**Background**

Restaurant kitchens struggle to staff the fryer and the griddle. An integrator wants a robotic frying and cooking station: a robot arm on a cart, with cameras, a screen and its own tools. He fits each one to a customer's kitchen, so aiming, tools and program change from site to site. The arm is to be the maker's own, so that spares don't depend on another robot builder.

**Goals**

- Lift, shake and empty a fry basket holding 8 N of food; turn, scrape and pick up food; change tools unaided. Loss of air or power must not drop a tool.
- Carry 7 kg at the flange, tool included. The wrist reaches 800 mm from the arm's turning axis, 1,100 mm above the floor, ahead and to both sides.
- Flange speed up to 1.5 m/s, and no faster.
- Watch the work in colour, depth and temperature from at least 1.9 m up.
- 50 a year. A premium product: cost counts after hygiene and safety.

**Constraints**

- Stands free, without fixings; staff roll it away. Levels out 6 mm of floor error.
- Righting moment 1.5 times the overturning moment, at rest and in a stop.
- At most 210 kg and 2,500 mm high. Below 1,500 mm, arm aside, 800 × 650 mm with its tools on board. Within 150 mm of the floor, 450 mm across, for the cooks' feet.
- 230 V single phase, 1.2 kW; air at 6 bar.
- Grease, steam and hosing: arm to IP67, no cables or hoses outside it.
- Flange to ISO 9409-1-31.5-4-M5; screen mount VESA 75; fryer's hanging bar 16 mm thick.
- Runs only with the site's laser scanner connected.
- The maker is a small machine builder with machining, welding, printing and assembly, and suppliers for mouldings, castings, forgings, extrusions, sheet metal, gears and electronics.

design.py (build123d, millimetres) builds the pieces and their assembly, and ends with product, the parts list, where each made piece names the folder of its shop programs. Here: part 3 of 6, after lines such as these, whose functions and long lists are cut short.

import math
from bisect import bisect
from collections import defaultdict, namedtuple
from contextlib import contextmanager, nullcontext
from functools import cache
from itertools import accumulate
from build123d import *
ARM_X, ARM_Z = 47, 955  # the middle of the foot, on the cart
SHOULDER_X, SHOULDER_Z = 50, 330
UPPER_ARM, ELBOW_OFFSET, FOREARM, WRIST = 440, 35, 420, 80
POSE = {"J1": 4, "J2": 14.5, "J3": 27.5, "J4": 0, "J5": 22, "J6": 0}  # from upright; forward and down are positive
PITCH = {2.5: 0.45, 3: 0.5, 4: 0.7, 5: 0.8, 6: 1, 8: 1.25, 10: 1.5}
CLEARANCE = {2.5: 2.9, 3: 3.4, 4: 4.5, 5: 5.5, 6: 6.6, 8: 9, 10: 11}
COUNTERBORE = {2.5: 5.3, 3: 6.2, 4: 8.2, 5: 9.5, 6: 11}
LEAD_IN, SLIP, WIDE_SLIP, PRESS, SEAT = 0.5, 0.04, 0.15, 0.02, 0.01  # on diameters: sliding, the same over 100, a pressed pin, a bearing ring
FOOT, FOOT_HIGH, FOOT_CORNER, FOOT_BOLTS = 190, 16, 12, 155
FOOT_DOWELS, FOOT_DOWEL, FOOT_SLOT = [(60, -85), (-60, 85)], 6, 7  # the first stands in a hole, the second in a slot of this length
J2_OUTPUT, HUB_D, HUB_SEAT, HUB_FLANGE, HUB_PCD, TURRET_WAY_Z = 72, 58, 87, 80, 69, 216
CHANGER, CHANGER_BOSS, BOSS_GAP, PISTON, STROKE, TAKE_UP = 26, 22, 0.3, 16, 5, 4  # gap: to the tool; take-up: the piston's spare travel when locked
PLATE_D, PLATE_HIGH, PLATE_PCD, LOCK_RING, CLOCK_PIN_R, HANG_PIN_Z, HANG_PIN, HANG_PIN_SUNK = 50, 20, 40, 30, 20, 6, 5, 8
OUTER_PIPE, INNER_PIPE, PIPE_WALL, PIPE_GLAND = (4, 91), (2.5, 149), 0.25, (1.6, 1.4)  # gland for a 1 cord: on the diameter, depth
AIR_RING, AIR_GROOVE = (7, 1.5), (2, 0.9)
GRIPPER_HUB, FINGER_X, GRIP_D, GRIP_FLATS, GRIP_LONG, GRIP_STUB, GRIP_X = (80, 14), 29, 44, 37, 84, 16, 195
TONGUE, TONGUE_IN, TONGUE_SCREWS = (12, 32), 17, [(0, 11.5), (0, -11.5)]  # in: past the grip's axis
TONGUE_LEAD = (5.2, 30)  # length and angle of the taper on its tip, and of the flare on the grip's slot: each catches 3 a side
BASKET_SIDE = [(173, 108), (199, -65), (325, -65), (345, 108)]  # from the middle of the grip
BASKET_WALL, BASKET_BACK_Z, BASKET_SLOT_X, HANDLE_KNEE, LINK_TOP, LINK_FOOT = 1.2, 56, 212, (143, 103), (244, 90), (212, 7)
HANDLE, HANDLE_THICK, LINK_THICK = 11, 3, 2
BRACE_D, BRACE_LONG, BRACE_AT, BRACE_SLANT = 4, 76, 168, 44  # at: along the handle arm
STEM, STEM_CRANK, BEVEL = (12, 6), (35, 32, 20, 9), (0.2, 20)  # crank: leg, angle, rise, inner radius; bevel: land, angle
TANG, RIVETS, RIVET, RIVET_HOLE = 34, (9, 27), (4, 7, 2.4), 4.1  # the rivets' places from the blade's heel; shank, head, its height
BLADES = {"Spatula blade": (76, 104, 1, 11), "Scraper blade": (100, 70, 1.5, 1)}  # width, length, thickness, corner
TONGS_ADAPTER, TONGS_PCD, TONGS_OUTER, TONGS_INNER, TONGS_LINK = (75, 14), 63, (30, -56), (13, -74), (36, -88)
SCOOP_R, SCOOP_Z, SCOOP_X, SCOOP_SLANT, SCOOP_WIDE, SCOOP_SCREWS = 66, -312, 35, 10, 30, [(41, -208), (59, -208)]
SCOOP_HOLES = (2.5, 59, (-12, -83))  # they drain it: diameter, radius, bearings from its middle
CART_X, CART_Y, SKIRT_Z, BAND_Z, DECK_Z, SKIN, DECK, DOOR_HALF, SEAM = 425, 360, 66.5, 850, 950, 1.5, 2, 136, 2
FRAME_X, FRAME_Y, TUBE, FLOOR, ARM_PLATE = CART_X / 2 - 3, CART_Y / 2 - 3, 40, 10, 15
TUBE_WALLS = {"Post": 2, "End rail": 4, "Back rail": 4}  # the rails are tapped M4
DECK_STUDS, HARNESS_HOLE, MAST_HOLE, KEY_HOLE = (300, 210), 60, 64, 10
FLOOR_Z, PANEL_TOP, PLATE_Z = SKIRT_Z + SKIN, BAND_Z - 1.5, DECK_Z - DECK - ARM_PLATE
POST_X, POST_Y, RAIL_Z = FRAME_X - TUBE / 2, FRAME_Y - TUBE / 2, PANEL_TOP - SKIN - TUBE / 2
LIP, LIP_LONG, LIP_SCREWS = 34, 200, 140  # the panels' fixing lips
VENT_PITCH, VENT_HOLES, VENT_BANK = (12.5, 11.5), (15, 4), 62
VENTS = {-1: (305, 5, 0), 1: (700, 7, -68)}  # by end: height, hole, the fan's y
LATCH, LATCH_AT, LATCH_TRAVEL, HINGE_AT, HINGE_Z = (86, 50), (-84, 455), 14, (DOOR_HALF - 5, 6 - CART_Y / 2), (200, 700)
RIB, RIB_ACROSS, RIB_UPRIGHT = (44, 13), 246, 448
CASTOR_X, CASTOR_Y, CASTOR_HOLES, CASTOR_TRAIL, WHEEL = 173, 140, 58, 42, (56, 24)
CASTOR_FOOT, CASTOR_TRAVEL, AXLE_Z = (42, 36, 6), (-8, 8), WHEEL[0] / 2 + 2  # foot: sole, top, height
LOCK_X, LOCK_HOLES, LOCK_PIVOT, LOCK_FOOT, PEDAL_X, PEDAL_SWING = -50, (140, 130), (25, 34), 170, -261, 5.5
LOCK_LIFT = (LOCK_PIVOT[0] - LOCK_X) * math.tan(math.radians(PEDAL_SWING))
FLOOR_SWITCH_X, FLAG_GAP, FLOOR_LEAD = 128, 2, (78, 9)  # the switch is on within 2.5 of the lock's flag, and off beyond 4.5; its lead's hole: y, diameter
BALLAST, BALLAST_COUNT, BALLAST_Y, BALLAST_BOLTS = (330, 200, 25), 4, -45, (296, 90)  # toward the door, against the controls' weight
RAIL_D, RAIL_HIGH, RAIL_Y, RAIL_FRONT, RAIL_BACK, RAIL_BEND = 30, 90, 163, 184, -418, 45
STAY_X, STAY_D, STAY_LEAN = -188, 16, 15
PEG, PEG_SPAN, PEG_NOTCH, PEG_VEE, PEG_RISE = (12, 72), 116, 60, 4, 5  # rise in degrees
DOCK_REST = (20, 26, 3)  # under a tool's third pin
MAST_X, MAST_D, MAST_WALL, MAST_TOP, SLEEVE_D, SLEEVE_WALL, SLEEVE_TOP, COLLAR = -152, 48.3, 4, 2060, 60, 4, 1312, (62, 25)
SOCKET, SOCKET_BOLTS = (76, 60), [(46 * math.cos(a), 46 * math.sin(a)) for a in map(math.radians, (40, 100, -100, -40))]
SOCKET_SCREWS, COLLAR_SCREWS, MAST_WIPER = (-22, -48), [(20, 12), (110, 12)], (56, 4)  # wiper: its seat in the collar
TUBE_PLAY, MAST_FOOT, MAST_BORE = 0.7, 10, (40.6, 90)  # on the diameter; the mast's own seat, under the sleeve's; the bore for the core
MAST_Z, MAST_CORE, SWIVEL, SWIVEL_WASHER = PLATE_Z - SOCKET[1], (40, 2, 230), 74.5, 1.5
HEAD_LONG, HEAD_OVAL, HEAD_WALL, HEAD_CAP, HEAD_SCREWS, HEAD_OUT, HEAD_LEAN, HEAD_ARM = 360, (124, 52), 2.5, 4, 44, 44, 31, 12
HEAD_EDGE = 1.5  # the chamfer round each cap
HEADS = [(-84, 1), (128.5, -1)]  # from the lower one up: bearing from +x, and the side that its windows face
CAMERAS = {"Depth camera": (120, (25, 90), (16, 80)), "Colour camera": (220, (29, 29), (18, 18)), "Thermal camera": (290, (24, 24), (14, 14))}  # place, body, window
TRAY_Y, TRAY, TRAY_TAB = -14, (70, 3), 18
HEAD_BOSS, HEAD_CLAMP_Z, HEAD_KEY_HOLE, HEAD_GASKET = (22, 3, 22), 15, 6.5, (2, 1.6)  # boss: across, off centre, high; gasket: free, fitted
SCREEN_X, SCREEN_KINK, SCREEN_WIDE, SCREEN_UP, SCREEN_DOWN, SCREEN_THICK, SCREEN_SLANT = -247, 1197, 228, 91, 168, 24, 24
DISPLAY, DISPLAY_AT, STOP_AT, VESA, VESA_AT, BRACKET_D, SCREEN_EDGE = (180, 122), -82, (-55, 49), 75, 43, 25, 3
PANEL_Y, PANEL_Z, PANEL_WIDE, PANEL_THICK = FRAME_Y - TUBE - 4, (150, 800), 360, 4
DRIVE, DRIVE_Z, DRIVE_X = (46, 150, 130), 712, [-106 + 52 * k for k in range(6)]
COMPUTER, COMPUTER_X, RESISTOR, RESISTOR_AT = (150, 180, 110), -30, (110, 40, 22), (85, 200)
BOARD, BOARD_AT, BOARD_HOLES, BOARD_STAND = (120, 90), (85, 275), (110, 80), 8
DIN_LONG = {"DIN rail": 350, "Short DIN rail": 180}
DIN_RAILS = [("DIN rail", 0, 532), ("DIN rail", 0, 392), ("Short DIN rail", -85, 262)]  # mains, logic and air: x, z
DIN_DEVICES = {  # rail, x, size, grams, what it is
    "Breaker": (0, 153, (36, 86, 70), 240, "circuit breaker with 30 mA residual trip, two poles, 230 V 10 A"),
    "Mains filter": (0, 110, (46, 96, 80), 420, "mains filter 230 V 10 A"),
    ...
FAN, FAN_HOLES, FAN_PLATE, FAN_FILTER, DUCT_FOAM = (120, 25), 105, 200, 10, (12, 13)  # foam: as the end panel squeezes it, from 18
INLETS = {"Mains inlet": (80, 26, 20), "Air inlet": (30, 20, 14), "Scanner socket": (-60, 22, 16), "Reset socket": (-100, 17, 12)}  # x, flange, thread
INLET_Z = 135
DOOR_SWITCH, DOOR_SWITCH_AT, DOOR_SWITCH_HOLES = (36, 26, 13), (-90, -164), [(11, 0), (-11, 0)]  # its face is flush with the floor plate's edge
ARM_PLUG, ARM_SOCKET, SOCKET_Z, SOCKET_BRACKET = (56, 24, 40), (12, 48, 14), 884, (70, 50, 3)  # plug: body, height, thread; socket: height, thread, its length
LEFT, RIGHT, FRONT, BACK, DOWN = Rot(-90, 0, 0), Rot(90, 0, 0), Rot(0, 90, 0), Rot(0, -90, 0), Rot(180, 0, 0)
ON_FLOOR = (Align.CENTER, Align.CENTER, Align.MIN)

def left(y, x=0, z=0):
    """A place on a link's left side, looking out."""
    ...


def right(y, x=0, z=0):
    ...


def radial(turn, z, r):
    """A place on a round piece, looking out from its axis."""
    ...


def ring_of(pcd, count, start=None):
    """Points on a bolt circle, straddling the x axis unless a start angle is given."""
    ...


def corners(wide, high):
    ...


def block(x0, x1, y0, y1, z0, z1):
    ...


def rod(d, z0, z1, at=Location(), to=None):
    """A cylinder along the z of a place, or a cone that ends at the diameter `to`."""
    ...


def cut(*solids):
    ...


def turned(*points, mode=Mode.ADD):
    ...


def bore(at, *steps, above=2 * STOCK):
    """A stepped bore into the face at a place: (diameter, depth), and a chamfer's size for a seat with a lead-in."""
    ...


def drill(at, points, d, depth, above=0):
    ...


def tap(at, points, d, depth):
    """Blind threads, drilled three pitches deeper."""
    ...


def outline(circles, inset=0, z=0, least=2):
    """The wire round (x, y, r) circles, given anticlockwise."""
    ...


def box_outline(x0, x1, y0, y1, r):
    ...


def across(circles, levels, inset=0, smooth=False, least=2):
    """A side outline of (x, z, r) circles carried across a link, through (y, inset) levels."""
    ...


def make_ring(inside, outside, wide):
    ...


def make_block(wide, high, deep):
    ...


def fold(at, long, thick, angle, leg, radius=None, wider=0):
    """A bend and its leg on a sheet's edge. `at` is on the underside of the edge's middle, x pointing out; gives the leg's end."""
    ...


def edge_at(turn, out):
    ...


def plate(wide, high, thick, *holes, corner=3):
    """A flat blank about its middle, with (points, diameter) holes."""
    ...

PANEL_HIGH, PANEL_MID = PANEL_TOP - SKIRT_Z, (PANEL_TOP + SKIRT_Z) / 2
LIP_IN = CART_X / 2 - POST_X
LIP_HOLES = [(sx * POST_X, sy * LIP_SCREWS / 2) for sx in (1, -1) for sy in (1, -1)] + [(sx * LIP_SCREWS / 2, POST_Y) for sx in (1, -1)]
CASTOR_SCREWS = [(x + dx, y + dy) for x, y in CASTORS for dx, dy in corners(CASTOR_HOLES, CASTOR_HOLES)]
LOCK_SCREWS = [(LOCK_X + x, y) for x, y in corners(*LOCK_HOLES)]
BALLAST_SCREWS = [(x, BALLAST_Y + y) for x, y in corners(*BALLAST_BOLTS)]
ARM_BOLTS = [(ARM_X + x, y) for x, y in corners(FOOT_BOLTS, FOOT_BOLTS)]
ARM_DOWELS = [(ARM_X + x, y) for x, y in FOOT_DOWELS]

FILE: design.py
TUBES = {"Post": PLATE_Z - FLOOR_Z - FLOOR, "End rail": 2 * POST_Y - TUBE, "Back rail": 2 * POST_X - TUBE}


def make_frame_tube(name):
    wall = TUBE_WALLS[name]
    with BuildPart() as tube:
        with BuildSketch():
            RectangleRounded(TUBE, TUBE, 2 * wall)
            RectangleRounded(TUBE - 2 * wall, TUBE - 2 * wall, wall, mode=Mode.SUBTRACT)
        extrude(amount=TUBES[name] / 2, both=True)
        if name != "Post":
            drill(Pos(TUBE / 2, 0, 0) * FRONT, [(side * LIP_SCREWS / 2, 0) for side in (1, -1)], 4, TUBE / 2)
    return tube.part


def make_floor_plate():
    with BuildPart() as floor:
        add(plate(2 * FRAME_X, 2 * FRAME_Y, FLOOR, (CASTOR_SCREWS + LOCK_SCREWS, 6), (LIP_HOLES, 4), (BALLAST_SCREWS, 10),
            ([(DOOR_SWITCH_AT[0] + x, DOOR_SWITCH_AT[1] + y) for x, y in DOOR_SWITCH_HOLES], 4),
            ([(FLOOR_SWITCH_X, y) for y, _ in DOOR_SWITCH_HOLES], 4), ([(FLOOR_SWITCH_X, FLOOR_LEAD[0])], FLOOR_LEAD[1]), corner=4))
        cut(rod(19, 0, FLOOR, Pos(HINGE_AT[0] - 1, HINGE_AT[1])))  # the door's edge swings into this notch
    return floor.part


def make_arm_plate():
    socket = [(MAST_X + x, y) for x, y in SOCKET_BOLTS]
    return plate(2 * FRAME_X - 2, 2 * FRAME_Y - 2, ARM_PLATE, (ARM_BOLTS, 10), (ARM_DOWELS, FOOT_DOWEL - PRESS), (socket, 8), (LIP_HOLES, 15),
        (corners(*DECK_STUDS), 8.5), ([(ARM_X, 0)], HARNESS_HOLE), ([(MAST_X, 0)], SLEEVE_D + 1), corner=4)


def make_ballast():
    """The top one carries the vision computer."""
    with BuildPart() as ballast:
        add(plate(*BALLAST, (corners(*BALLAST_BOLTS), CLEARANCE[10]), corner=15))
        tap(Pos(COMPUTER_X, 0, BALLAST[2]) * Rot(0, 0, 90), COMPUTER_HOLES, 4, 8)
    return ballast.part


def make_riser():
    return plate(FOOT - 2, FOOT - 2, ARM_Z - DECK_Z, (corners(FOOT_BOLTS, FOOT_BOLTS), CLEARANCE[10]), (FOOT_DOWELS, 7), ([(0, 0)], HARNESS_HOLE), corner=16)


def make_deck():
    """Lies face down, with the skirt folded up."""
    wide, deep, leg = CART_X - 4 * DECK, CART_Y - 4 * DECK, DECK_Z - BAND_Z - 2 * DECK
    with BuildPart() as deck:
        Box(wide, deep, DECK, align=ON_FLOOR)
        for turn in (0, 180):
            fold(edge_at(turn, wide / 2), deep - 1, DECK, 90, leg, wider=DECK)
            fold(edge_at(turn + 90, deep / 2), wide - 1, DECK, 90, leg, wider=2 * DECK + 0.5)
        for points, d in ((ARM_BOLTS, 12), ([(x, -y) for x, y in ARM_DOWELS], 7), ([(ARM_X, 0)], HARNESS_HOLE), ([(MAST_X, 0)], MAST_HOLE)):
            drill(Pos(0, 0, DECK), points, d, DECK)
        drill(right(CART_Y / 2), [(MAST_X, DECK_Z - PLATE_Z - z) for z in SOCKET_SCREWS], KEY_HOLE, DECK)  # for the mast's set screws
    return deck.part


def lips():
    for turn in (90, 270):
        end = fold(edge_at(turn, PANEL_HIGH / 2 - 2 * SKIN), LIP_LONG, SKIN, 90, LIP - 2 * SKIN)
        drill(end * Pos(LIP_IN - LIP, 0, SKIN), [(0, side * LIP_SCREWS / 2) for side in (1, -1)], CLEARANCE[4] + 0.5, SKIN)


def panel_blank(wide):
    """Full height, but for the notches in which the two lips are folded."""
    Box(wide, PANEL_HIGH, SKIN, align=ON_FLOOR)
    for turn in (90, 270):
        cut(block(0, 10, -LIP_LONG / 2, LIP_LONG / 2, 0, SKIN).moved(edge_at(turn, PANEL_HIGH / 2 - 2 * SKIN)))
        cut(*[block(-SKIN, 10, y - 1, y + 1, 0, SKIN).moved(edge_at(turn, PANEL_HIGH / 2 - 2 * SKIN)) for y in (-LIP_LONG / 2 - 1, LIP_LONG / 2 + 1)])


def make_end_panel(end):
    (dx, dy), (columns, rows), (z, hole, _) = VENT_PITCH, VENT_HOLES, VENTS[end]
    vents = [((i - (columns - 1) / 2 + (j % 2 - 0.5) / 2) * dx, z - PANEL_MID + bank * VENT_BANK + (j - (rows - 1) / 2) * dy)
        for bank in (-1, 0, 1) for j in range(rows) for i in range(columns)]
    with BuildPart() as panel:
        panel_blank(CART_Y - 4 * SKIN)
        for turn in (0, 180):
            fold(edge_at(turn, CART_Y / 2 - 2 * SKIN), PANEL_HIGH, SKIN, 90, CART_X / 2 - DOOR_HALF - SEAM - 2 * SKIN)
        lips()
        drill(Pos(0, 0, SKIN), vents, hole, SKIN)
    return panel.part


def make_back_panel():
    with BuildPart() as panel:
        panel_blank(2 * DOOR_HALF)
        lips()
        for x, _, d in INLETS.values():
            drill(Pos(0, 0, SKIN), [(x, INLET_Z - PANEL_MID)], d + 0.2, SKIN)
    return panel.part


def make_door():
    """Its outer face is z = 0."""
    with BuildPart() as door:
        with BuildSketch():
            RectangleRounded(2 * DOOR_HALF, PANEL_HIGH, 1)
            with Locations((LATCH_AT[0], LATCH_AT[1] - PANEL_MID)):
                RectangleRounded(LATCH[0] - 8, LATCH[1] - 8, 2, mode=Mode.SUBTRACT)
        extrude(amount=-SKIN)
    return door.part


def make_seam_seal():
    """From an end panel's edge, x = 0, across the seam; its foot is stuck behind the panel, and the door or back panel squeezes it by 0.3."""
    with BuildPart() as seal:
        with BuildSketch():
            Polygon((-SEAM - 0.3, 0), (0, 0), (0, SKIN), (8, SKIN), (8, SKIN + 0.4), (-SEAM - 0.3, SKIN + 0.4), align=None)
        extrude(amount=PANEL_HIGH / 2, both=True)
    return seal.part


def make_door_rib(long):
    with BuildPart() as rib:
        Box(RIB[0], long, SKIN, align=ON_FLOOR)
        for turn in (0, 180):
            fold(edge_at(turn, RIB[0] / 2), long, SKIN, 90, RIB[1])
    return rib.part


def make_hinge_leaf(on_door):
    """About the pin. The door's leaf lies on the door, and the fixed one reaches round the door's edge to the post."""
    sheet, post = 2 * SKIN - CART_Y / 2 - HINGE_AT[1], POST_X - TUBE / 2 - HINGE_AT[0]
    with BuildPart() as leaf:
        if on_door:
            add([rod(8, -12, 12), block(-60, 0, sheet, sheet + 4, -12, 12)])
            cut(rod(4.1, -12, 12))
        else:
            add([rod(4, -25, 25), block(post - 2.5, post, 9, 34, -25, 25)])
            for z0, z1 in ((-25, -12.05), (12.05, 25)):
                add([rod(8, z0, z1), block(-1.5, 1.5, 0, 12, z0, z1), block(-1.5, post, 9, 12, z0, z1)])
    return leaf.part


def make_latch_case():
    wide, high = LATCH
    with BuildPart() as case:
        add([plate(wide, high, 1.5), block(4 - wide / 2 + 2, wide / 2 - 6, 4.05 - high / 2, high / 2 - 4.05, -16, 0),
            block(4.05 - wide / 2, wide / 2 - 4.05, 6 - high / 2, high / 2 - 6, -16, 0)])
        cut(block(8 - wide / 2, wide / 2 - 8, 8 - high / 2, high / 2 - 8, -13, 2), block(-wide / 2, 0, -8.1, 8.1, -9.1, -SKIN - 0.4))
        cut(block(8 - wide / 2, wide / 2 - 8, 6.5 - high / 2, high / 2 - 6.5, -13, -10))
    return case.part


def make_latch_slide():
    """The finger plate; it draws the bolt from behind the end panel."""
    wide, high = LATCH
    with BuildPart() as slide:
        add([block(8 - wide / 2, wide / 2 - 22, 8.1 - high / 2, high / 2 - 8.1, -12.95, 0),
            block(8 - wide / 2, wide / 2 - 22, 6.6 - high / 2, high / 2 - 6.6, -12.95, -10.05)])
    return slide.part


def make_latch_bolt():
    with BuildPart() as bolt:
        add(block(-DOOR_HALF - LATCH_AT[0] - SEAM - 7, 8 - LATCH[0] / 2, -8, 8, -9, -SKIN - 0.5))
    return bolt.part


def make_castor_plate():
    with BuildPart() as top:
        add(plate(CASTOR_HOLES + 10, CASTOR_HOLES + 14, 4, (corners(CASTOR_HOLES, CASTOR_HOLES), CLEARANCE[6]), corner=5).moved(Pos(0, 0, FLOOR_Z - 4)))
        add([rod(20, FLOOR_Z - 18, FLOOR_Z - 4), rod(30, FLOOR_Z - 18, FLOOR_Z - 14)])
    return top.part


def make_castor_body():
    """A levelling castor: the wheel trails behind a housing, whose thumb wheel screws a rubber foot down."""
    (d, wide), top, under, (down, up) = WHEEL, FLOOR_Z - 4.05, 9, CASTOR_TRAVEL
    with BuildPart() as body:
        turned((0, under), (68, under, 3), (68, top - 6, 8), (40, top - 6), (40, top), (0, top))
        add(across([(10, 20, 10), (CASTOR_TRAIL, AXLE_Z, 19), (CASTOR_TRAIL + 10, top - 12, 6), (10, top - 12, 6)],
            [(-wide / 2 - 7, 3), (-wide / 2 - 4, 0), (wide / 2 + 4, 0), (wide / 2 + 7, 3)]))
        axle = left(0, CASTOR_TRAIL, AXLE_Z)
        cut(rod(d + 2, -wide / 2 - 0.1, wide / 2 + 0.1, axle), rod(20.1, FLOOR_Z - 18.05, FLOOR_Z),
            rod(30.1, FLOOR_Z - 18.05, FLOOR_Z - 13.95), block(-40, -16, -30, 30, 26, 38))
        add([rod(10, -wide / 2 - 9, wide / 2 + 9, axle), rod(56, 28, 36).cut(block(-15, 40, -40, 40, 0, 60))])
        add([rod(24, wide / 2 + 1, wide / 2 + 8, axle * side) for side in (Location(), DOWN)])
        cut(rod(16.1, 0, 30), rod(22.1, 26 + down, 30 + up), rod(CASTOR_FOOT[0] + 2, 0, CASTOR_FOOT[2] + up + 0.5))
    return body.part


def make_castor_foot():
    sole, top, high = CASTOR_FOOT
    with BuildPart() as foot:
        turned((0, 0), (sole, 0, 1), (sole, high / 2), (top, high), (16, high), (16, 26), (22, 26), (22, 30), (0, 30))
    return foot.part


def make_castor_wheel():
    d, wide = WHEEL
    with BuildPart() as wheel:
        turned((10.1, -wide / 2), (d, -wide / 2, 3), (d, wide / 2, 3), (10.1, wide / 2))
    return wheel.part


def make_lock_frame():
    x, z = LOCK_PIVOT
    with BuildPart() as frame:
        add(plate(LOCK_HOLES[0] + 18, LOCK_HOLES[1] + 18, 4, (corners(*LOCK_HOLES), CLEARANCE[6]), corner=8).moved(Pos(LOCK_X, 0, FLOOR_Z - 4)))
        add([rod(36, 22, FLOOR_Z - 4, Pos(LOCK_X, 0)), block(x - 8, x + 2, -19.9, 19.9, z - 8, FLOOR_Z - 4),
            rod(16, -19.9, 19.9, left(0, x, z)), rod(8, -26, 26, left(0, x, z))])
        cut(rod(28.1, 22, FLOOR_Z - 6, Pos(LOCK_X, 0)), block(LOCK_X - 3.1, LOCK_X + 3.1, -20, 20, z - 3, z + 3 + LOCK_LIFT))
    return frame.part


def make_lock_foot():
    with BuildPart() as foot:
        turned((0, 0), (LOCK_FOOT, 0, 2), (LOCK_FOOT, 9, 3), (28, 14), (28, 52), (0, 52))
        add(rod(6, -25, 25, left(0, 0, LOCK_PIVOT[1])))
    return foot.part


def make_lock_pedal():
    """Its spring puts the foot out, and its latch holds it up. The flag on its tail reaches the floor switch only when the foot is fully out,
    which it can't be while the cart stands on its wheels."""
    (x, z), flag = LOCK_PIVOT, FLOOR_Z - DOOR_SWITCH[2] - FLAG_GAP
    with BuildPart() as pedal:
        for y0, y1 in ((20, 24), (-24, -20)):
            add(across([(PEDAL_X + 18, 20, 6), (x + 18, z, 10), (LOCK_X - 20, z + 1, 10)], [(y0, 0), (y1, 0)]))
        pad = make_block(60, 88, 12)
        add(pad.chamfer(3, None, pad.edges().group_by(Axis.Z)[-1]).moved(Pos(PEDAL_X, 0, 11) * Rot(0, -17, 0)))
        add([rod(30, -24, 24, left(0, PEDAL_X + 62, 30)), rod(12, -22, 22, left(0, x + 18, z))])
        add([across([(x + 18, z, 5), (FLOOR_SWITCH_X - 10, flag - 4, 3.5)], [(-6, 0), (6, 0)]), block(FLOOR_SWITCH_X - 10, FLOOR_SWITCH_X + 6, -6, 6, flag - 8, flag)])
        cut(rod(8.1, -30, 30, left(0, x, z)), block(LOCK_X - 4, LOCK_X + 4, -30, 30, z - 3.05, z + 3.05))
    return pedal.part


# ================================================================ Rail
def rail_path():
    side = [(RAIL_FRONT, RAIL_Y, 0), (RAIL_FRONT, RAIL_Y, RAIL_HIGH), (RAIL_BACK, RAIL_Y, RAIL_HIGH)]
    return [(x, -y, z) for x, y, z in side] + side[::-1]


def make_rail():
    with BuildPart() as rail:
        with BuildLine() as path:
            FilletPolyline(*rail_path(), radius=RAIL_BEND)
        with BuildSketch(Plane(rail_path()[0])):
            Circle(RAIL_D / 2)
            Circle(RAIL_D / 2 - 2, mode=Mode.SUBTRACT)
        sweep(path=path.wire())
    return rail.part


STAY_LONG = (RAIL_HIGH - RAIL_D / 2) / math.cos(math.radians(STAY_LEAN))


def make_rail_stay():
    with BuildPart() as stay:
        add(rod(STAY_D, -10, STAY_LONG + 10))
        for z, keep in ((0, Keep.TOP), (STAY_LONG, Keep.BOTTOM)):
            split(bisect_by=Plane(Pos(0, 0, z) * Rot(0, -STAY_LEAN, 0)), keep=keep)
    return stay.part


def make_peg():
    d, long = PEG
    with BuildPart() as peg:
        turned((0, 0), (d, 0), (d, long, 2), (0, long))
        cut(block(0, d, -d, d, 0, d).moved(Pos(d / 2 - PEG_VEE, 0, PEG_NOTCH) * Rot(0, 45, 0)))
    return peg.part


def make_dock_rest():
    return plate(*DOCK_REST, corner=1)


# ================================================================ Mast and camera heads
BRACKET_Z, MAST_LONG = SCREEN_KINK + VESA_AT, MAST_TOP - MAST_Z + MAST_FOOT
SWIVEL_Z = [MAST_TOP + SWIVEL_WASHER + k * (SWIVEL + SWIVEL_WASHER) for k in range(2)]
CORE_Z = SWIVEL_Z[1] + SWIVEL - 8 - MAST_CORE[2]

# Cross holes: bearing from +x, height on the tube, diameter.
PIPES = {
    "Mast sleeve": (SLEEVE_D, SLEEVE_WALL, SLEEVE_TOP - MAST_Z, [(180, BRACKET_Z - MAST_Z, BRACKET_D + 0.2)]),
    "Mast": (MAST_D, MAST_WALL, MAST_LONG, [(180, BRACKET_Z - MAST_Z + MAST_FOOT, 20), (45, MAST_LONG - 20, 4), (45, MAST_LONG - 65, 4)]),
    "Mast core": (*MAST_CORE, [(turn, z + SWIVEL / 2 - CORE_Z, 16) for (turn, _), z in zip(HEADS, SWIVEL_Z)]),
    "Head swivel": (MAST_D, MAST_WALL, SWIVEL, [(0, SWIVEL / 2, HEAD_ARM + 0.2), (180, 15, 4), (180, SWIVEL - 20, 4)]),
    "Head arm": (HEAD_ARM, 2.5, HEAD_OUT - MAST_BORE[0] / 2 + HEAD_BOSS[2], []),
    "Screen stalk": (BRACKET_D, 2, MAST_X - SLEEVE_D / 2 + SLEEVE_WALL - SCREEN_X - SCREEN_THICK - 3, []),
    **{f"{name} air pipe": (d, PIPE_WALL, long, []) for name, (d, long) in (("Outer", OUTER_PIPE), ("Inner", INNER_PIPE))},
}


def make_pipe(name):
    d, wall, long, holes = PIPES[name]
    with BuildPart() as pipe:
        add(make_ring(d - 2 * wall, d, long))
        if name in ("Mast", "Head swivel"):
            drill(Pos(0, 0, long), [(0, 0)], *MAST_BORE)
        for turn, z, hole in holes:
            drill(radial(turn, z, d / 2), [(0, 0)], hole, d / 2)
    return pipe.part


def make_mast_socket():
    d, deep = SOCKET
    with BuildPart() as socket:
        sleeve, mast, floor = SLEEVE_D + TUBE_PLAY, MAST_D + TUBE_PLAY, -deep - MAST_FOOT
        turned((sleeve, 0, 1), (d + 32, 0, LEAD_IN), (d + 32, -10, LEAD_IN), (d, -10),
               (d, floor - 5, 1), (36, floor - 5, 1), (36, floor), (mast, floor), (mast, -deep, 1.5), (sleeve, -deep))
        drill(Location(), SOCKET_BOLTS, CLEARANCE[8], 10)
        for z in SOCKET_SCREWS:
            drill(radial(90, z, d / 2), [(0, 0)], 8, 10)
    return socket.part


def make_mast_collar():
    d, high = COLLAR
    with BuildPart() as collar:
        turned((MAST_D + TUBE_PLAY, 0, LEAD_IN), (d, 0, 1), (d, high, 2), (MAST_D + TUBE_PLAY, high))
        bore(Pos(0, 0, high), (*MAST_WIPER, 0.3))
        for turn, z in COLLAR_SCREWS:
            drill(radial(turn, z, d / 2), [(0, 0)], 6, 9)
    return collar.part


def make_mast_wiper():
    """Its roof sheds what runs down the mast over the collar's rim; its lip is 0.8 under the thinnest tube."""
    (outside, deep), lip = MAST_WIPER, MAST_D - 1.2
    with BuildPart() as wiper:
        turned((MAST_D + 2, -deep), (outside, -deep, 0.3), (outside, 0), (MAST_D + 1, 2), (lip, 2), (lip, 1.2), (MAST_D + 2, -1))
    return wiper.part


def make_mast_cap():
    d = MAST_BORE[0] - 0.1
    with BuildPart() as cap:
        turned((0, -6), (d, -6, LEAD_IN), (d, 0), (MAST_D, 0), (MAST_D, 2, 0.8), (0, 2))
    return cap.part


def make_swivel_washer():
    return make_ring(MAST_BORE[0], MAST_D, SWIVEL_WASHER)


def oval(inset=0):
    Ellipse(HEAD_OVAL[0] / 2 - inset, HEAD_OVAL[1] / 2 - inset, mode=Mode.SUBTRACT if inset == HEAD_WALL else Mode.ADD)


SHELL_Z = HEAD_CAP + HEAD_GASKET[1]


def make_head_gasket():
    with BuildPart() as gasket:
        with BuildSketch():
            oval()
            oval(HEAD_WALL)
        extrude(amount=HEAD_GASKET[0])
    return gasket.part


def make_head_shell():
    """An extrusion along z; its windows look toward +y."""
    with BuildPart() as shell:
        with BuildSketch(Plane.XY.offset(SHELL_Z)):
            oval()
            oval(HEAD_WALL)
        extrude(amount=HEAD_LONG - 2 * SHELL_Z)
        drill(left(HEAD_OVAL[1] / 2, z=HEAD_CLAMP_Z), [(0, 0)], HEAD_KEY_HOLE, 8)
        cut(*[make_window(name, 0, 12).moved(left(HEAD_OVAL[1] / 2 - 8, z=z)) for name, (z, _, _) in CAMERAS.items()])
    return shell.part


def make_window(name, play=0.1, thick=2):
    wide, long = (size - play for size in CAMERAS[name][2])
    with BuildPart() as window:
        with BuildSketch():
            SlotOverall(long, wide, rotation=90) if long > wide else Circle(wide / 2)
        extrude(amount=thick)
    return window.part


CAP_SCREWS = [(side * HEAD_SCREWS / 2, 0) for side in (1, -1)]


def make_head_cap(inner):
    with BuildPart() as cap:
        with BuildSketch():
            oval()
        extrude(amount=HEAD_CAP)
        chamfer(cap.edges().group_by(Axis.Z)[0], HEAD_EDGE)
        with BuildSketch(Plane.XY.offset(HEAD_CAP)):
            oval(HEAD_WALL + 0.4)
        extrude(amount=3)
        if inner:
            d, off, high = HEAD_BOSS
            add(rod(d, HEAD_CAP + 3, high, Pos(0, off)))
            cut(rod(HEAD_ARM + 0.2, 0, high))
            drill(left(off + d / 2, z=HEAD_CLAMP_Z), [(0, 0)], 5, off + d / 2)  # its set screw holds the head at the lean it is given
        drill(Pos(0, 0, HEAD_CAP + 3), CAP_SCREWS, CLEARANCE[5], HEAD_CAP + 3)
    return cap.part


def camera_holes(name):
    _, (_, long), _ = CAMERAS[name]
    return [(0, side * long * 0.3) for side in (1, -1)]


def make_camera_tray():
    """Along y, from its middle; the caps are screwed to its two tabs."""
    wide, thick = TRAY
    half = HEAD_LONG / 2 - HEAD_CAP - 3 - 2 * thick
    with BuildPart() as tray:
        Box(wide, 2 * half, thick, align=ON_FLOOR)
        for turn in (90, 270):
            end = fold(edge_at(turn, half), wide, thick, 90, -TRAY_Y - thick + TRAY_TAB)
            drill(end * Pos(-TRAY_TAB, 0, thick), [(0, x) for x, _ in CAP_SCREWS], 6.4, thick)
            drill(end * Pos(-TRAY_TAB, 0, thick), [(HEAD_BOSS[1], 0)], HEAD_BOSS[0] + 0.5, thick)
        drill(Pos(0, 0, thick), [(x, y + HEAD_LONG / 2 - z) for name, (z, _, _) in CAMERAS.items() for x, y in camera_holes(name)], CLEARANCE[3], thick)
    return tray.part


def make_camera(name):
    _, (wide, long), (lens, _) = CAMERAS[name]
    with BuildPart() as camera:
        add(make_block(wide, long, 25))
        add([rod(lens - 2, 25, 35, Pos(0, y)) for y in ((-30, 0, 30) if long > wide else (0,))])
        drill(DOWN, camera_holes(name), 3, 6)
    return camera.part


# ================================================================ Screen
# From the middle of the kink in its face: x across, y up, z toward the cook.
SLANT = Rot(-SCREEN_SLANT, 0, 0)
SCREEN_SCREWS = [face * Pos(side * (SCREEN_WIDE / 2 - 11), y)
    for face, y in ((Location(), SCREEN_UP - 14), (Location(), 10), (SLANT, 14 - SCREEN_DOWN)) for side in (1, -1)]


def screen_body(inset, front, back, edge=0):
    """The two slabs between two depths, mitred at the kink."""
    mitre, halves = Plane(Rot(-SCREEN_SLANT / 2, 0, 0) * LEFT), []
    for face, y0, y1, keep in ((Location(), -50, SCREEN_UP - inset, Keep.TOP), (SLANT, inset - SCREEN_DOWN, 50, Keep.BOTTOM)):
        rim = outline(box_outline(inset - SCREEN_WIDE / 2, SCREEN_WIDE / 2 - inset, y0, y1, 19 - inset), z=-back)
        slab = Solid.extrude(Face(rim), (0, 0, back - front))
        slab = slab.fillet(edge, slab.edges().group_by(Axis.Z)[-1]) if edge else slab
        halves.append(slab.moved(face).split(mitre, keep))
    return halves[0].fuse(halves[1])


def make_screen_housing():
    deep = SCREEN_THICK - 3
    with BuildPart() as housing:
        add(screen_body(0, 0, deep, SCREEN_EDGE))
        cut(screen_body(3, 3, deep + 1))
        for at in SCREEN_SCREWS:
            add(rod(8, -deep, -2, at))
            cut(rod(2.5, -deep, -8, at))
        add(rod(42, -deep, -2, Pos(*STOP_AT)))  # takes a blow on the button through to the back
        cut(rod(36, -deep, -3, Pos(*STOP_AT)), block(0, 24, -4, 4, -deep, -9).moved(Pos(*STOP_AT)))
        cut(rod(22.3, -4, 0, Pos(*STOP_AT)), make_block(*DISPLAY, 4).moved(SLANT * Pos(0, DISPLAY_AT, -4)) & block(-200, 200, -300, 0, -50, 100))
    return housing.part


def make_screen_back():
    with BuildPart() as back:
        add(screen_body(0, SCREEN_THICK - 3, SCREEN_THICK))
        cut(*[rod(3.5, -SCREEN_THICK, 0, at) for at in SCREEN_SCREWS])  # wide, for the scatter of two printed pieces
        drill(Pos(0, VESA_AT), corners(VESA, VESA), CLEARANCE[4], SCREEN_THICK)
        drill(Pos(0, VESA_AT), [(0, 0)], BRACKET_D - 4, SCREEN_THICK)
    return back.part


def make_vesa_plate():  # VESA 75
    return plate(VESA + 14, VESA + 14, 3, (corners(VESA, VESA), CLEARANCE[4]), ([(0, 0)], BRACKET_D - 4), corner=7)


def make_display():
    wide, high = DISPLAY
    with BuildPart() as display:
        add([make_block(wide + 10, high + 10, 7).moved(Pos(0, 0, -10)), make_block(wide - 0.6, high - 0.6, 2.6).moved(Pos(0, 0, -3))])
    return display.part


def make_stop_case():
    with BuildPart() as case:
        turned((14.1, 14), (26, 14, 1), (28, 6), (62, 5, 2), (62, 0), (22, 0), (22, -16), (0, -16),
               (0, -4), (14.1, -4), (14.1, 4), (17, 4), (17, 10), (14.1, 10))
    return case.part


def make_stop_button():
    with BuildPart() as button:
        turned((0, 0), (14, 0), (14, 8), (16.9, 8), (16.9, 10), (14, 10), (14, 18), (26, 18), (28, 28), (42, 30), (42, 40, 3), (0, 42))
    return button.part


# ================================================================ Controls
DRIVE_HOLES = [(0, side * (DRIVE[1] / 2 + 6)) for side in (1, -1)]
COMPUTER_HOLES = corners(COMPUTER[0] - 30, COMPUTER[1] + 14)
RESISTOR_HOLES = [(side * (RESISTOR[0] / 2 + 6), 0) for side in (1, -1)]
DIN_HOLES = {name: [(side * (long / 2 - 10), 0) for side in (1, -1)] for name, long in DIN_LONG.items()}
PANEL_CENTRE = sum(PANEL_Z) / 2


def make_control_panel():
    at = lambda x, z, holes: [(x + dx, z + dz - PANEL_CENTRE) for dx, dz in holes]
    screws = [p for x in DRIVE_X for p in at(x, DRIVE_Z, DRIVE_HOLES)] + [p for name, x, z in DIN_RAILS
        for p in at(x, z, DIN_HOLES[name])] + at(*RESISTOR_AT, RESISTOR_HOLES)
    return plate(PANEL_WIDE, PANEL_Z[1] - PANEL_Z[0], PANEL_THICK, (screws, 4), (at(*BOARD_AT, corners(*BOARD_HOLES)), 3))


def make_fan_plate(end):
    """Stands behind the vents and carries a fan; two foam strips make the air go through the vents. The low fan blows in, and the high one,
    beside the drives, out: 75 cubic metres an hour carry 250 W away with a rise of 10 K."""
    x = -end * VENTS[end][2]
    return plate(TUBES["End rail"], FAN_PLATE, PANEL_THICK, ([(x + dx, dy) for dx, dy in corners(FAN_HOLES, FAN_HOLES)], 4), ([(x, 0)], FAN[0] - 6))


def make_fan():
    size, deep = FAN
    with BuildPart() as fan:
        add(plate(size, size, deep, (corners(FAN_HOLES, FAN_HOLES), CLEARANCE[4]), ([(0, 0)], size - 6), corner=6))
        add([rod(42, 2, deep), block(-58, 58, -2, 2, deep - 2, deep), block(-2, 2, -58, 58, deep - 2, deep)])
        add([block(19, 55, -13, 13, -0.6, 0.6).moved(Rot(0, 0, k * 360 / 7) * Pos(0, 0, 11) * Rot(35, 0, 0)) for k in range(7)])
    return fan.part


def make_fan_filter():
    """A frame with a grid, against which its washable grease mat lies; the mat slides out sideways, and is not drawn"""
    size = FAN[0]
    with BuildPart() as frame:
        add(plate(size, size, FAN_FILTER, (corners(FAN_HOLES, FAN_HOLES), CLEARANCE[4]), ([(0, 0)], size - 6), corner=6))
        with BuildSketch(Plane.XY.offset(FAN_FILTER - 2)):
            for wide, high, columns, rows in ((2, size - 4, 5, 1), (size - 4, 2, 1, 5)):
                with GridLocations(20, 20, columns, rows):
                    Rectangle(wide, high)
        extrude(amount=2)
    return frame.part


def make_door_switch():
    return plate(*DOOR_SWITCH, (DOOR_SWITCH_HOLES, CLEARANCE[4]), corner=2)


def make_socket_bracket():
    """Hangs from the arm plate, under the harness hole."""
    wide, neck, thick = SOCKET_BRACKET
    with BuildPart() as bracket:
        add(plate(wide, wide, thick, ([(0, 0)], ARM_SOCKET[1] + 0.3), corner=6))
        fold(edge_at(0, wide / 2), neck, thick, 90, PLATE_Z - SOCKET_Z - thick)
    return bracket.part


def make_arm_socket():
    (d, _, thread_d), (high, shank, long) = ARM_PLUG, ARM_SOCKET
    with BuildPart() as socket:
        turned((0, -long), (shank, -long, 1), (shank, 0), (d, 0), (d, high, 1), (thread_d, high), (thread_d, 2), (0, 2))
    return socket.part


def make_arm_plug():
    d, high, thread_d = ARM_PLUG
    with BuildPart() as plug:
        turned((0, -8), (thread_d, -8, 1), (thread_d, 0), (d, 0, 1), (d, high, 2), (0, high))
    return plug.part


def make_cased_unit(size, holes, fins=0):
    """A drive, computer or resistor in its case, on a back plate."""
    wide, high, deep = size
    reach = [2 * max(abs(p[k]) for p in holes) + 9 for k in (0, 1)]
    with BuildPart() as unit:
        add([plate(max(wide, reach[0]), max(high, reach[1]), 2, (holes, CLEARANCE[4])), block(-wide / 2, wide / 2, -high / 2, high / 2, 2, deep)])
        if fins:
            cut(*[block(wide / 2 - 9, wide / 2, -high, high, 8 + 8 * k, 13 + 8 * k) for k in range(fins)])
    return unit.part


def make_din_rail(name):  # EN 60715, 35 by 7.5
    half = [(13.5, 0), (13.5, 6.5), (17.5, 6.5), (17.5, 7.5), (12.5, 7.5), (12.5, 1)]
    with BuildPart() as rail:
        with BuildSketch(Plane.YZ):
            Polygon(*half, *[(-y, z) for y, z in half[::-1]], align=None)
        extrude(amount=DIN_LONG[name] / 2, both=True)
        drill(Pos(0, 0, 1), DIN_HOLES[name], CLEARANCE[4], 1)
    return rail.part


def make_din_device(name):
    wide, high, deep = DIN_DEVICES[name][2]
    with BuildPart() as device:
        add([block(-wide / 2, wide / 2, -high / 2, high / 2, 3, deep - 12), block(-wide / 2, wide / 2, 16 - high / 2, high / 2 - 16, 3, deep)])
        cut(block(-wide, wide, -17.5, 17.5, 6.5, 7.5), block(-wide, wide, -16, 16, 0, 7))
    return device.part


def make_io_board():
    return plate(*BOARD, 1.6, (corners(*BOARD_HOLES), 3.2))


def make_inlet(name):
    _, flange, hole = INLETS[name]
    with BuildPart() as inlet:
        turned((0, -4), (hole - 6, -4), (hole - 6, 8), (flange, 8, 1), (flange, 0), (hole, 0), (hole, -14), (0, -14))
    return inlet.part


# ================================================================ Tools
# A parked tool hangs from the underside of its tool plate, z = 0.
def air_groove(face, sunk=AIR_GROOVE[1]):
    """For the O-ring that seals the tool's air against the changer's boss."""
    cut(rod(AIR_RING[0] + 2 * AIR_GROOVE[0], -sunk, 0, face).cut(rod(AIR_RING[0], -sunk, 0, face)))


def make_tool_disc(grooved=True):
    with BuildPart() as disc:
        add(rod(PLATE_D, -4, 0))
        drill(Location(), ring_of(PLATE_PCD, 4), CLEARANCE[4], 4)
        if grooved:
            air_groove(Location())
    return disc.part


def crank():
    """The length of the stem's slope, and the place along it where the tang begins."""
    thick, (first, angle, rise, radius) = STEM[1], STEM_CRANK
    a, bends = math.radians(angle), 2 * radius + thick
    slope = (rise - bends * (1 - math.cos(a))) / math.sin(a)
    return slope, first + bends * math.sin(a) + slope * math.cos(a)


def make_stem():
    """It cranks down: with the blade's edge on the griddle, 6 degrees of pitch keep changer and wrist clear. Its tang backs the blade."""
    (wide, thick), (first, angle, _, radius) = STEM, STEM_CRANK
    with BuildPart() as stem:
        add(block(0, first, -wide / 2, wide / 2, 0, thick))
        knee = fold(Pos(first, 0, 0), wide, thick, angle, crank()[0], radius)
        tip = fold(knee, wide, thick, -angle, TANG, radius)
        drill(tip * Pos(-TANG, 0, thick), [(x, 0) for x in RIVETS], RIVET_HOLE, thick)
    return stem.part


def make_blade(name, ground=True):
    """It is riveted, and so keeps its temper: the spatula bears 65 N on its edge, and the scraper as much as its stem, 110 N."""
    wide, long, thick, corner = BLADES[name]
    with BuildPart() as blade:
        add(plate(long, wide, thick, ([(x - long / 2, 0) for x in RIVETS], RIVET_HOLE), corner=corner))
        if ground:
            cut(block(-10, 1, -wide, wide, 0, 5).moved(Pos(long / 2, 0, BEVEL[0]) * Rot(0, BEVEL[1], 0)))
    return blade.part


def make_rivet(grip):
    """As set."""
    d, head, high = RIVET
    with BuildPart() as rivet:
        with BuildSketch(Plane.XZ):
            with BuildLine():
                Polyline((head / 2, 0), (d / 2, 0), (d / 2, -grip), (head / 2, -grip))
                TangentArc((0, -grip - high), (head / 2, -grip), tangent=(1, 0))
                TangentArc((0, high), (head / 2, 0), tangent=(1, 0))
                Line((0, high), (0, -grip - high))
            make_face()
        revolve(axis=Axis.Z)
    return rivet.part


def air_way(at, deep):
    """Takes the tool's air from the changer's boss."""
    air_groove(at)
    cut(rod(4, -deep, 0, at))


def make_tongs_adapter():
    d, high = TONGS_ADAPTER
    with BuildPart() as adapter:
        turned((0, 0), (d, 0, 1), (d, -high, LEAD_IN), (0, -high))
        for at, pcd in ((Location(), TONGS_PCD), (Pos(0, 0, -high) * DOWN, PLATE_PCD)):
            drill(at, ring_of(pcd, 4), COUNTERBORE[4], 8)
            drill(at, ring_of(pcd, 4), CLEARANCE[4], high)
        air_way(Location(), high)
        air_groove(Pos(0, 0, -high) * DOWN, 0.8 * AIR_RING[1])
    return adapter.part


def tongs_pins():
    """Outer and inner link, each from its pin on the body to its pin on the finger."""
    return [(Vector(x, 0, z), Vector(x + TONGS_LINK[0], 0, z + TONGS_LINK[1])) for x, z in (TONGS_OUTER, TONGS_INNER)]


def make_tongs_body():
    d, high = TONGS_ADAPTER
    with BuildPart() as body:
        add([rod(d, -36, -high), across([(-16, -78, 12), (16, -78, 12), (30, -56, 9), (20, -30, 12), (-20, -30, 12), (-30, -56, 9)],
            [(-27, 4), (-21, 0), (21, 0), (27, 4)])])
        cut(block(-50, 50, -5.1, 5.1, -66, -38), block(-50, 50, -5.1, 5.1, -100, -65),
            *[block(-50, 50, y0, y1, -100, -66) for y0, y1 in ((15, 20.2), (-20.2, -15))])
        add([rod(6, -22, 22, left(0, side * top.X, top.Z)) for top, _ in tongs_pins() for side in (1, -1)])
        drill(Pos(0, 0, -high), ring_of(TONGS_PCD, 4), 4, 9)
        drill(Pos(0, 0, -high), [(0, 0)], 4.5, 12)  # its air port
    return body.part


def make_tongs_link(outer):
    top, foot = tongs_pins()[not outer]
    with BuildPart() as link:
        if outer:
            knee = (foot.X + 1, top.Z - 4, 7)
            add([across([(4.2, top.Z, 4), (knee[0], knee[1], 7), (top.X, top.Z + 1, 8)], [(-5, 0), (5, 0)]),
                across([(foot.X, foot.Z, 7), knee, (foot.X - 10, top.Z - 14, 6)], [(-14, 0), (14, 0)])])
            cut(block(0, 90, -7.1, 7.1, foot.Z - 20, foot.Z + 14))
        else:
            for y0, y1 in ((15.1, 20.1), (-20.1, -15.1)):
                add(across([(foot.X, foot.Z, 7), (top.X, top.Z, 7)], [(y0, 0), (y1, 0)]))
            add(across([(foot.X - 12, foot.Z + 22, 2.5), (top.X + 6, top.Z - 22, 2.5)], [(-16, 0), (16, 0)]))
        cut(rod(6.1, -25, 25, left(0, top.X, top.Z)), rod(5.1, -25, 25, left(0, foot.X, foot.Z)))
    return link.part


def make_tongs_finger():
    (_, outer), (_, inner) = tongs_pins()
    with BuildPart() as finger:
        add(across([(inner.X, inner.Z, 6), (outer.X - 4, inner.Z - 12, 6), (outer.X, outer.Z, 6)], [(-7, 0), (7, 0)]))
        add([rod(5, -14, 14, left(0, outer.X, outer.Z)), rod(5, -20, 20, left(0, inner.X, inner.Z)), rod(10, -15, 15, left(0, inner.X, inner.Z))])
        add(block(SCOOP_X + 1, SCOOP_X + 31, -SCOOP_WIDE / 2, SCOOP_WIDE / 2, -218, inner.Z - 10))
        for side in (left, right):
            cut(*[rod(3, -7, 0, side(SCOOP_WIDE / 2, x, z)) for x, z in SCOOP_SCREWS])
    return finger.part


def make_scoop_side(hand):
    """Half a disc with a tail. The two scoops part on a slant, so each hand has its own outline."""
    with BuildPart() as side:
        with BuildSketch():
            with Locations(Pos(SCOOP_X, SCOOP_Z) * Rot(0, 0, hand * SCOOP_SLANT)):
                Circle(SCOOP_R)
                Rectangle(2 * SCOOP_R, 3 * SCOOP_R, align=(Align.MAX, Align.CENTER), mode=Mode.SUBTRACT)
            add(Face(outline(box_outline(SCOOP_X + 0.5, SCOOP_X + 35, SCOOP_Z + 30, -173, 3))))
            with Locations(Pos(SCOOP_X, SCOOP_Z) * Rot(0, 0, hand * SCOOP_SLANT)):
                Rectangle(20, 2 * SCOOP_R + 2, align=(Align.MAX, Align.CENTER), mode=Mode.SUBTRACT)
                d, r, bearings = SCOOP_HOLES
                with Locations(*(Vector(r, 0).rotate(Axis.Z, turn) for turn in bearings)):
                    Circle(d / 2, mode=Mode.SUBTRACT)
            with Locations(*SCOOP_SCREWS):
                Circle(CLEARANCE[3] / 2, mode=Mode.SUBTRACT)
        extrude(amount=2)
    return side.part


SCOOP_ARC = 180


def make_scoop_rim():
    with BuildPart() as rim:
        fold(Location(), SCOOP_WIDE, 1.5, SCOOP_ARC, 0, SCOOP_R - 2.5)
    return rim.part


FINGER_SCREWS, FINGER_PORT, FINGER_FOOT = [(FINGER_X, 12), (FINGER_X, -12)], FINGER_X - 1.5, 8
HUB_SCREWS = [(side * x, y) for side in (1, -1) for x, y in FINGER_SCREWS]
GRIP_Z = GRIP_X - WRIST - CHANGER - PLATE_HIGH - GRIPPER_HUB[1]  # from the hub's face
HANDLE_RISE = math.degrees(math.atan2(HANDLE_KNEE[1], HANDLE_KNEE[0]))
GRIP_SLANT = HANDLE_RISE + POSE["J2"] + POSE["J3"] + POSE["J5"] - 90  # of the handle against the flange's face


def make_gripper_hub():
    """A manifold: air from the changer crosses to both fingers in a drilling that is plugged at each end."""
    d, high = GRIPPER_HUB
    with BuildPart() as hub:
        turned((0, 0), (d, 0, 2.5), (d, high, 2.5), (0, high))
        for at, points, screw in ((Pos(0, 0, high), ring_of(PLATE_PCD, 4), 4), (DOWN, HUB_SCREWS, 3), (DOWN, TONGUE_SCREWS, 4)):
            drill(at, points, COUNTERBORE[screw], 8)
            drill(at, points, CLEARANCE[screw], high)
        for turn in (0, 180):
            drill(radial(turn, high / 2, d / 2), [(0, 0)], 5 - PITCH[5], d / 2)
            drill(radial(turn, high / 2, d / 2), [(0, 0)], 5, 8)
            drill(Rot(0, 0, turn) * Pos(0, 0, high), [(FINGER_PORT, 0)], 3.2, high / 2)
        air_way(DOWN, high / 2)
    return hub.part


def make_tongue():
    """Stands in the grip's slot, and takes the basket's whole moment off the fingers."""
    with BuildPart() as tongue:
        with BuildSketch():
            RectangleRounded(*TONGUE, 5)
        extrude(amount=GRIP_Z + TONGUE_IN - TONGUE_LEAD[0])
        extrude(tongue.faces().sort_by(Axis.Z)[-1], TONGUE_LEAD[0], taper=TONGUE_LEAD[1])
        tap(DOWN, TONGUE_SCREWS, 4, 9)
    return tongue.part


def make_finger_foot():
    """The soft finger's fixed end; it is rubber, and seals on the hub."""
    with BuildPart() as foot:
        add(block(FINGER_X - 9, FINGER_X + 9, -18, 18, 0, FINGER_FOOT))
        drill(DOWN, [(FINGER_PORT, 0)], 3.6, FINGER_FOOT)
        drill(DOWN, FINGER_SCREWS, 3, 7)
    return foot.part


def make_soft_finger():
    """A ribbed bellows on a stiff inner wall. Vented, its hook lies behind the grip; air presses it home, and vacuum bends it clear."""
    inner, outer, tip = GRIP_FLATS / 2 - 0.8, FINGER_X + 10, GRIP_Z + 21
    with BuildPart() as finger:
        add(block(inner, FINGER_X + 1, -16, 16, FINGER_FOOT, tip))
        for k in range(6):
            add(make_block(outer - k - inner, 38, 6).moved(Pos((inner + outer - k) / 2 + 0.5, 0, 11 + 11 * k)))
        with BuildSketch(Plane.XZ):
            Polygon((inner, tip - 8.5), (inner, tip), (inner - 5, tip), (inner - 5, tip - 2), align=None)
        extrude(amount=9, both=True)
        cut(rod(3.6, 0, 70, Pos(FINGER_PORT, 0)))
    return finger.part


GRIP_END, GRIP_SLOT = GRIP_LONG / 2 + HANDLE_THICK - 0.5, (TONGUE[0] + 0.4, TONGUE[1] + 1.4)


def make_grip():
    """Along z. It has flats for the fingers, a slot for the tongue, and in each end a groove that keys a handle arm."""
    with BuildPart() as grip:
        turned((0, -GRIP_END), (GRIP_STUB, -GRIP_END, LEAD_IN), (GRIP_STUB, -26), (GRIP_D, -26, 2),
               (GRIP_D, 26, 2), (GRIP_STUB, 26), (GRIP_STUB, GRIP_END, LEAD_IN), (0, GRIP_END))
        cut(*[block(GRIP_FLATS / 2, GRIP_D, -GRIP_D, GRIP_D, -21, 21).rotate(Axis.Z, turn) for turn in (0, 180)])
        with BuildSketch(Plane.XZ.offset(-TONGUE_IN)):
            SlotOverall(*GRIP_SLOT[::-1], rotation=90)
        extrude(amount=GRIP_D, mode=Mode.SUBTRACT)
        deep, angle = TONGUE_LEAD
        for out, more in ((GRIP_D / 2 - deep, 0), (GRIP_D / 2, 2 * deep * math.tan(math.radians(angle)))):
            with BuildSketch(Plane.XZ.offset(out)):
                SlotOverall(GRIP_SLOT[1] + more, GRIP_SLOT[0] + more, rotation=90)
        loft(mode=Mode.SUBTRACT)
        for at in (Rot(0, 0, GRIP_SLANT) * end * Pos(0, 0, GRIP_LONG / 2) for end in (Location(), DOWN)):
            cut(block(-GRIP_STUB, GRIP_STUB, -HANDLE / 2 - 0.1, HANDLE / 2 + 0.1, 0, HANDLE_THICK).moved(at))
            tap(at, [(0, 0)], 5, 11)
    return grip.part


# The basket is drawn from the middle of its grip: x forward, y up, z across.
def bar(a, b, wide):
    """Adds a round-ended bar between two points to the sketch."""
    add(Face(outline([(*a, wide / 2), (*b, wide / 2)])))


def make_handle_arm():
    with BuildPart() as arm:
        with BuildSketch():
            bar(tuple(Vector(-4, 0).rotate(Axis.Z, HANDLE_RISE))[:2], HANDLE_KNEE, HANDLE)
            bar(HANDLE_KNEE, LINK_TOP, HANDLE + 1)
            with Locations((0, 0), LINK_TOP):
                Circle(CLEARANCE[5] / 2, mode=Mode.SUBTRACT)
        extrude(amount=HANDLE_THICK)
    return arm.part


def make_basket_link():
    with BuildPart() as link:
        with BuildSketch():
            bar(LINK_FOOT, LINK_TOP, 14)
            with Locations(LINK_FOOT, LINK_TOP):
                Circle(CLEARANCE[5] / 2, mode=Mode.SUBTRACT)
            a, b = Vector(LINK_FOOT), Vector(LINK_TOP)
            add(Face(outline([(p.X, p.Y, 2) for p in (a + (b - a) * 0.15, a + (b - a) * 0.85)])), mode=Mode.SUBTRACT)
        extrude(amount=LINK_THICK)
    return link.part


def make_basket_side():
    with BuildPart() as side:
        with BuildSketch() as shape:
            Polygon(*BASKET_SIDE, align=None)
            fillet(shape.vertices(), 4)
            with Locations((BASKET_SLOT_X, 8)):
                SlotOverall(128, 5.5, rotation=90, mode=Mode.SUBTRACT)
            with Locations(LINK_TOP):
                Circle(CLEARANCE[5] / 2, mode=Mode.SUBTRACT)
        extrude(amount=BASKET_WALL)
    return side.part


BASKET_WIDE = GRIP_LONG - 2 * BASKET_WALL
BASKET_LEAN = [math.degrees(math.atan2(abs(a[0] - b[0]), a[1] - b[1])) for a, b in (BASKET_SIDE[:2], BASKET_SIDE[:1:-1])]
BASKET_FLOOR = BASKET_SIDE[2][0] - BASKET_SIDE[1][0] - 7


def make_basket_floor():
    """The drained floor, with the slotted back wall folded up from it."""
    with BuildPart() as floor:
        add(block(0, BASKET_FLOOR, -BASKET_WIDE / 2, BASKET_WIDE / 2, 0, BASKET_WALL))
        top = fold(Rot(0, 0, 180), BASKET_WIDE, BASKET_WALL, 90 - BASKET_LEAN[0], BASKET_BACK_Z - BASKET_SIDE[1][1] - 4)
        with BuildSketch(Plane(top * Pos(-22, 0))), GridLocations(1, 10, 1, 7):
            SlotOverall(32, 5)
        extrude(amount=BASKET_WALL, mode=Mode.SUBTRACT)
        drill(Pos(0, 0, BASKET_WALL), [(18 + 15 * i, 15 * j) for i in range(7) for j in range(-2, 3)], 6, BASKET_WALL)
    return floor.part


BASKET_FRONT, BASKET_HOOK = 168, (16, 18)  # hook: its top, and its return


def make_basket_front():
    """With the hook that it hangs by, over a fryer's bar up to 16 thick."""
    with BuildPart() as front:
        add(block(0, BASKET_FRONT, -BASKET_WIDE / 2, BASKET_WIDE / 2, 0, BASKET_WALL))
        lip = fold(Pos(BASKET_FRONT, 0, 0), BASKET_WIDE, BASKET_WALL, -90, BASKET_HOOK[0])
        fold(lip, BASKET_WIDE, BASKET_WALL, -90, BASKET_HOOK[1])
    return front.part


def make_brace():
    with BuildPart() as brace:
        Cylinder(BRACE_D / 2, BRACE_LONG, align=ON_FLOOR)
    return brace.part


# ================================================================ Assembly
# Every copy is placed, given its body and joined in the order in which it is fitted.
# Screws are stainless outside and class 12.9 in the drives; all go in with locking compound, which also seals the plugs.
# Machined flanges between housings, the arm's foot and riser, the mast's swivel washers and the blades' tangs are bedded in food-grade sealant,
# which is not drawn
places, bodies, fasteners = defaultdict(list), defaultdict(list), {}
joins, joints, bends, couples, loops, stops, springs, drives, cables, order = ([] for _ in range(10))
benches = [order]
UP, UNDER, AHEAD, BEHIND = (0, 0, 1), (0, 0, -1), (1, 0, 0), (-1, 0, 0)
SCREW_NAMES = {"ISO4762": "Cap screw M", "ISO7380": "Button screw M", "ISO4026": "Set screw M", "TAPPING": "Tapping screw "}

FOOT_AT, SOCKET_AT = Pos(ARM_X, 0, ARM_Z), Pos(ARM_X, 0, SOCKET_Z)
TURRET_AT = FOOT_AT * Rot(0, 0, POSE["J1"])
ARM_AT = TURRET_AT * Pos(SHOULDER_X, 0, SHOULDER_Z) * Rot(0, POSE["J2"], 0)
ELBOW_AT = ARM_AT * Pos(0, 0, UPPER_ARM) * Rot(0, POSE["J3"], 0)
FOREARM_AT = ELBOW_AT * Pos(0, 0, ELBOW_OFFSET) * Rot(POSE["J4"], 0, 0)
WRIST_AT = FOREARM_AT * Pos(FOREARM, 0, 0) * Rot(0, POSE["J5"], 0)
FLANGE_AT = WRIST_AT * Pos(WRIST, 0, 0) * Rot(POSE["J6"], 0, 0) * FRONT
J2_FACE = left(J2_OUTPUT, SHOULDER_X, SHOULDER_Z)
# Joint: fixed and moving body, motor and its face, reducer and its output face, ratio, then rated and peak torque and speed.
# No rated torque is more than the reducer's average limit, nor than the motor's steady torque times the ratio, at 75 % through the reducer
# and 97 % through a belt. No peak is more than the reducer's repeated peak, and each brake slips under the reducer's momentary limit.
Joint = namedtuple("Joint", "on moves motor motor_at reducer reducer_at ratio rated peak speed")
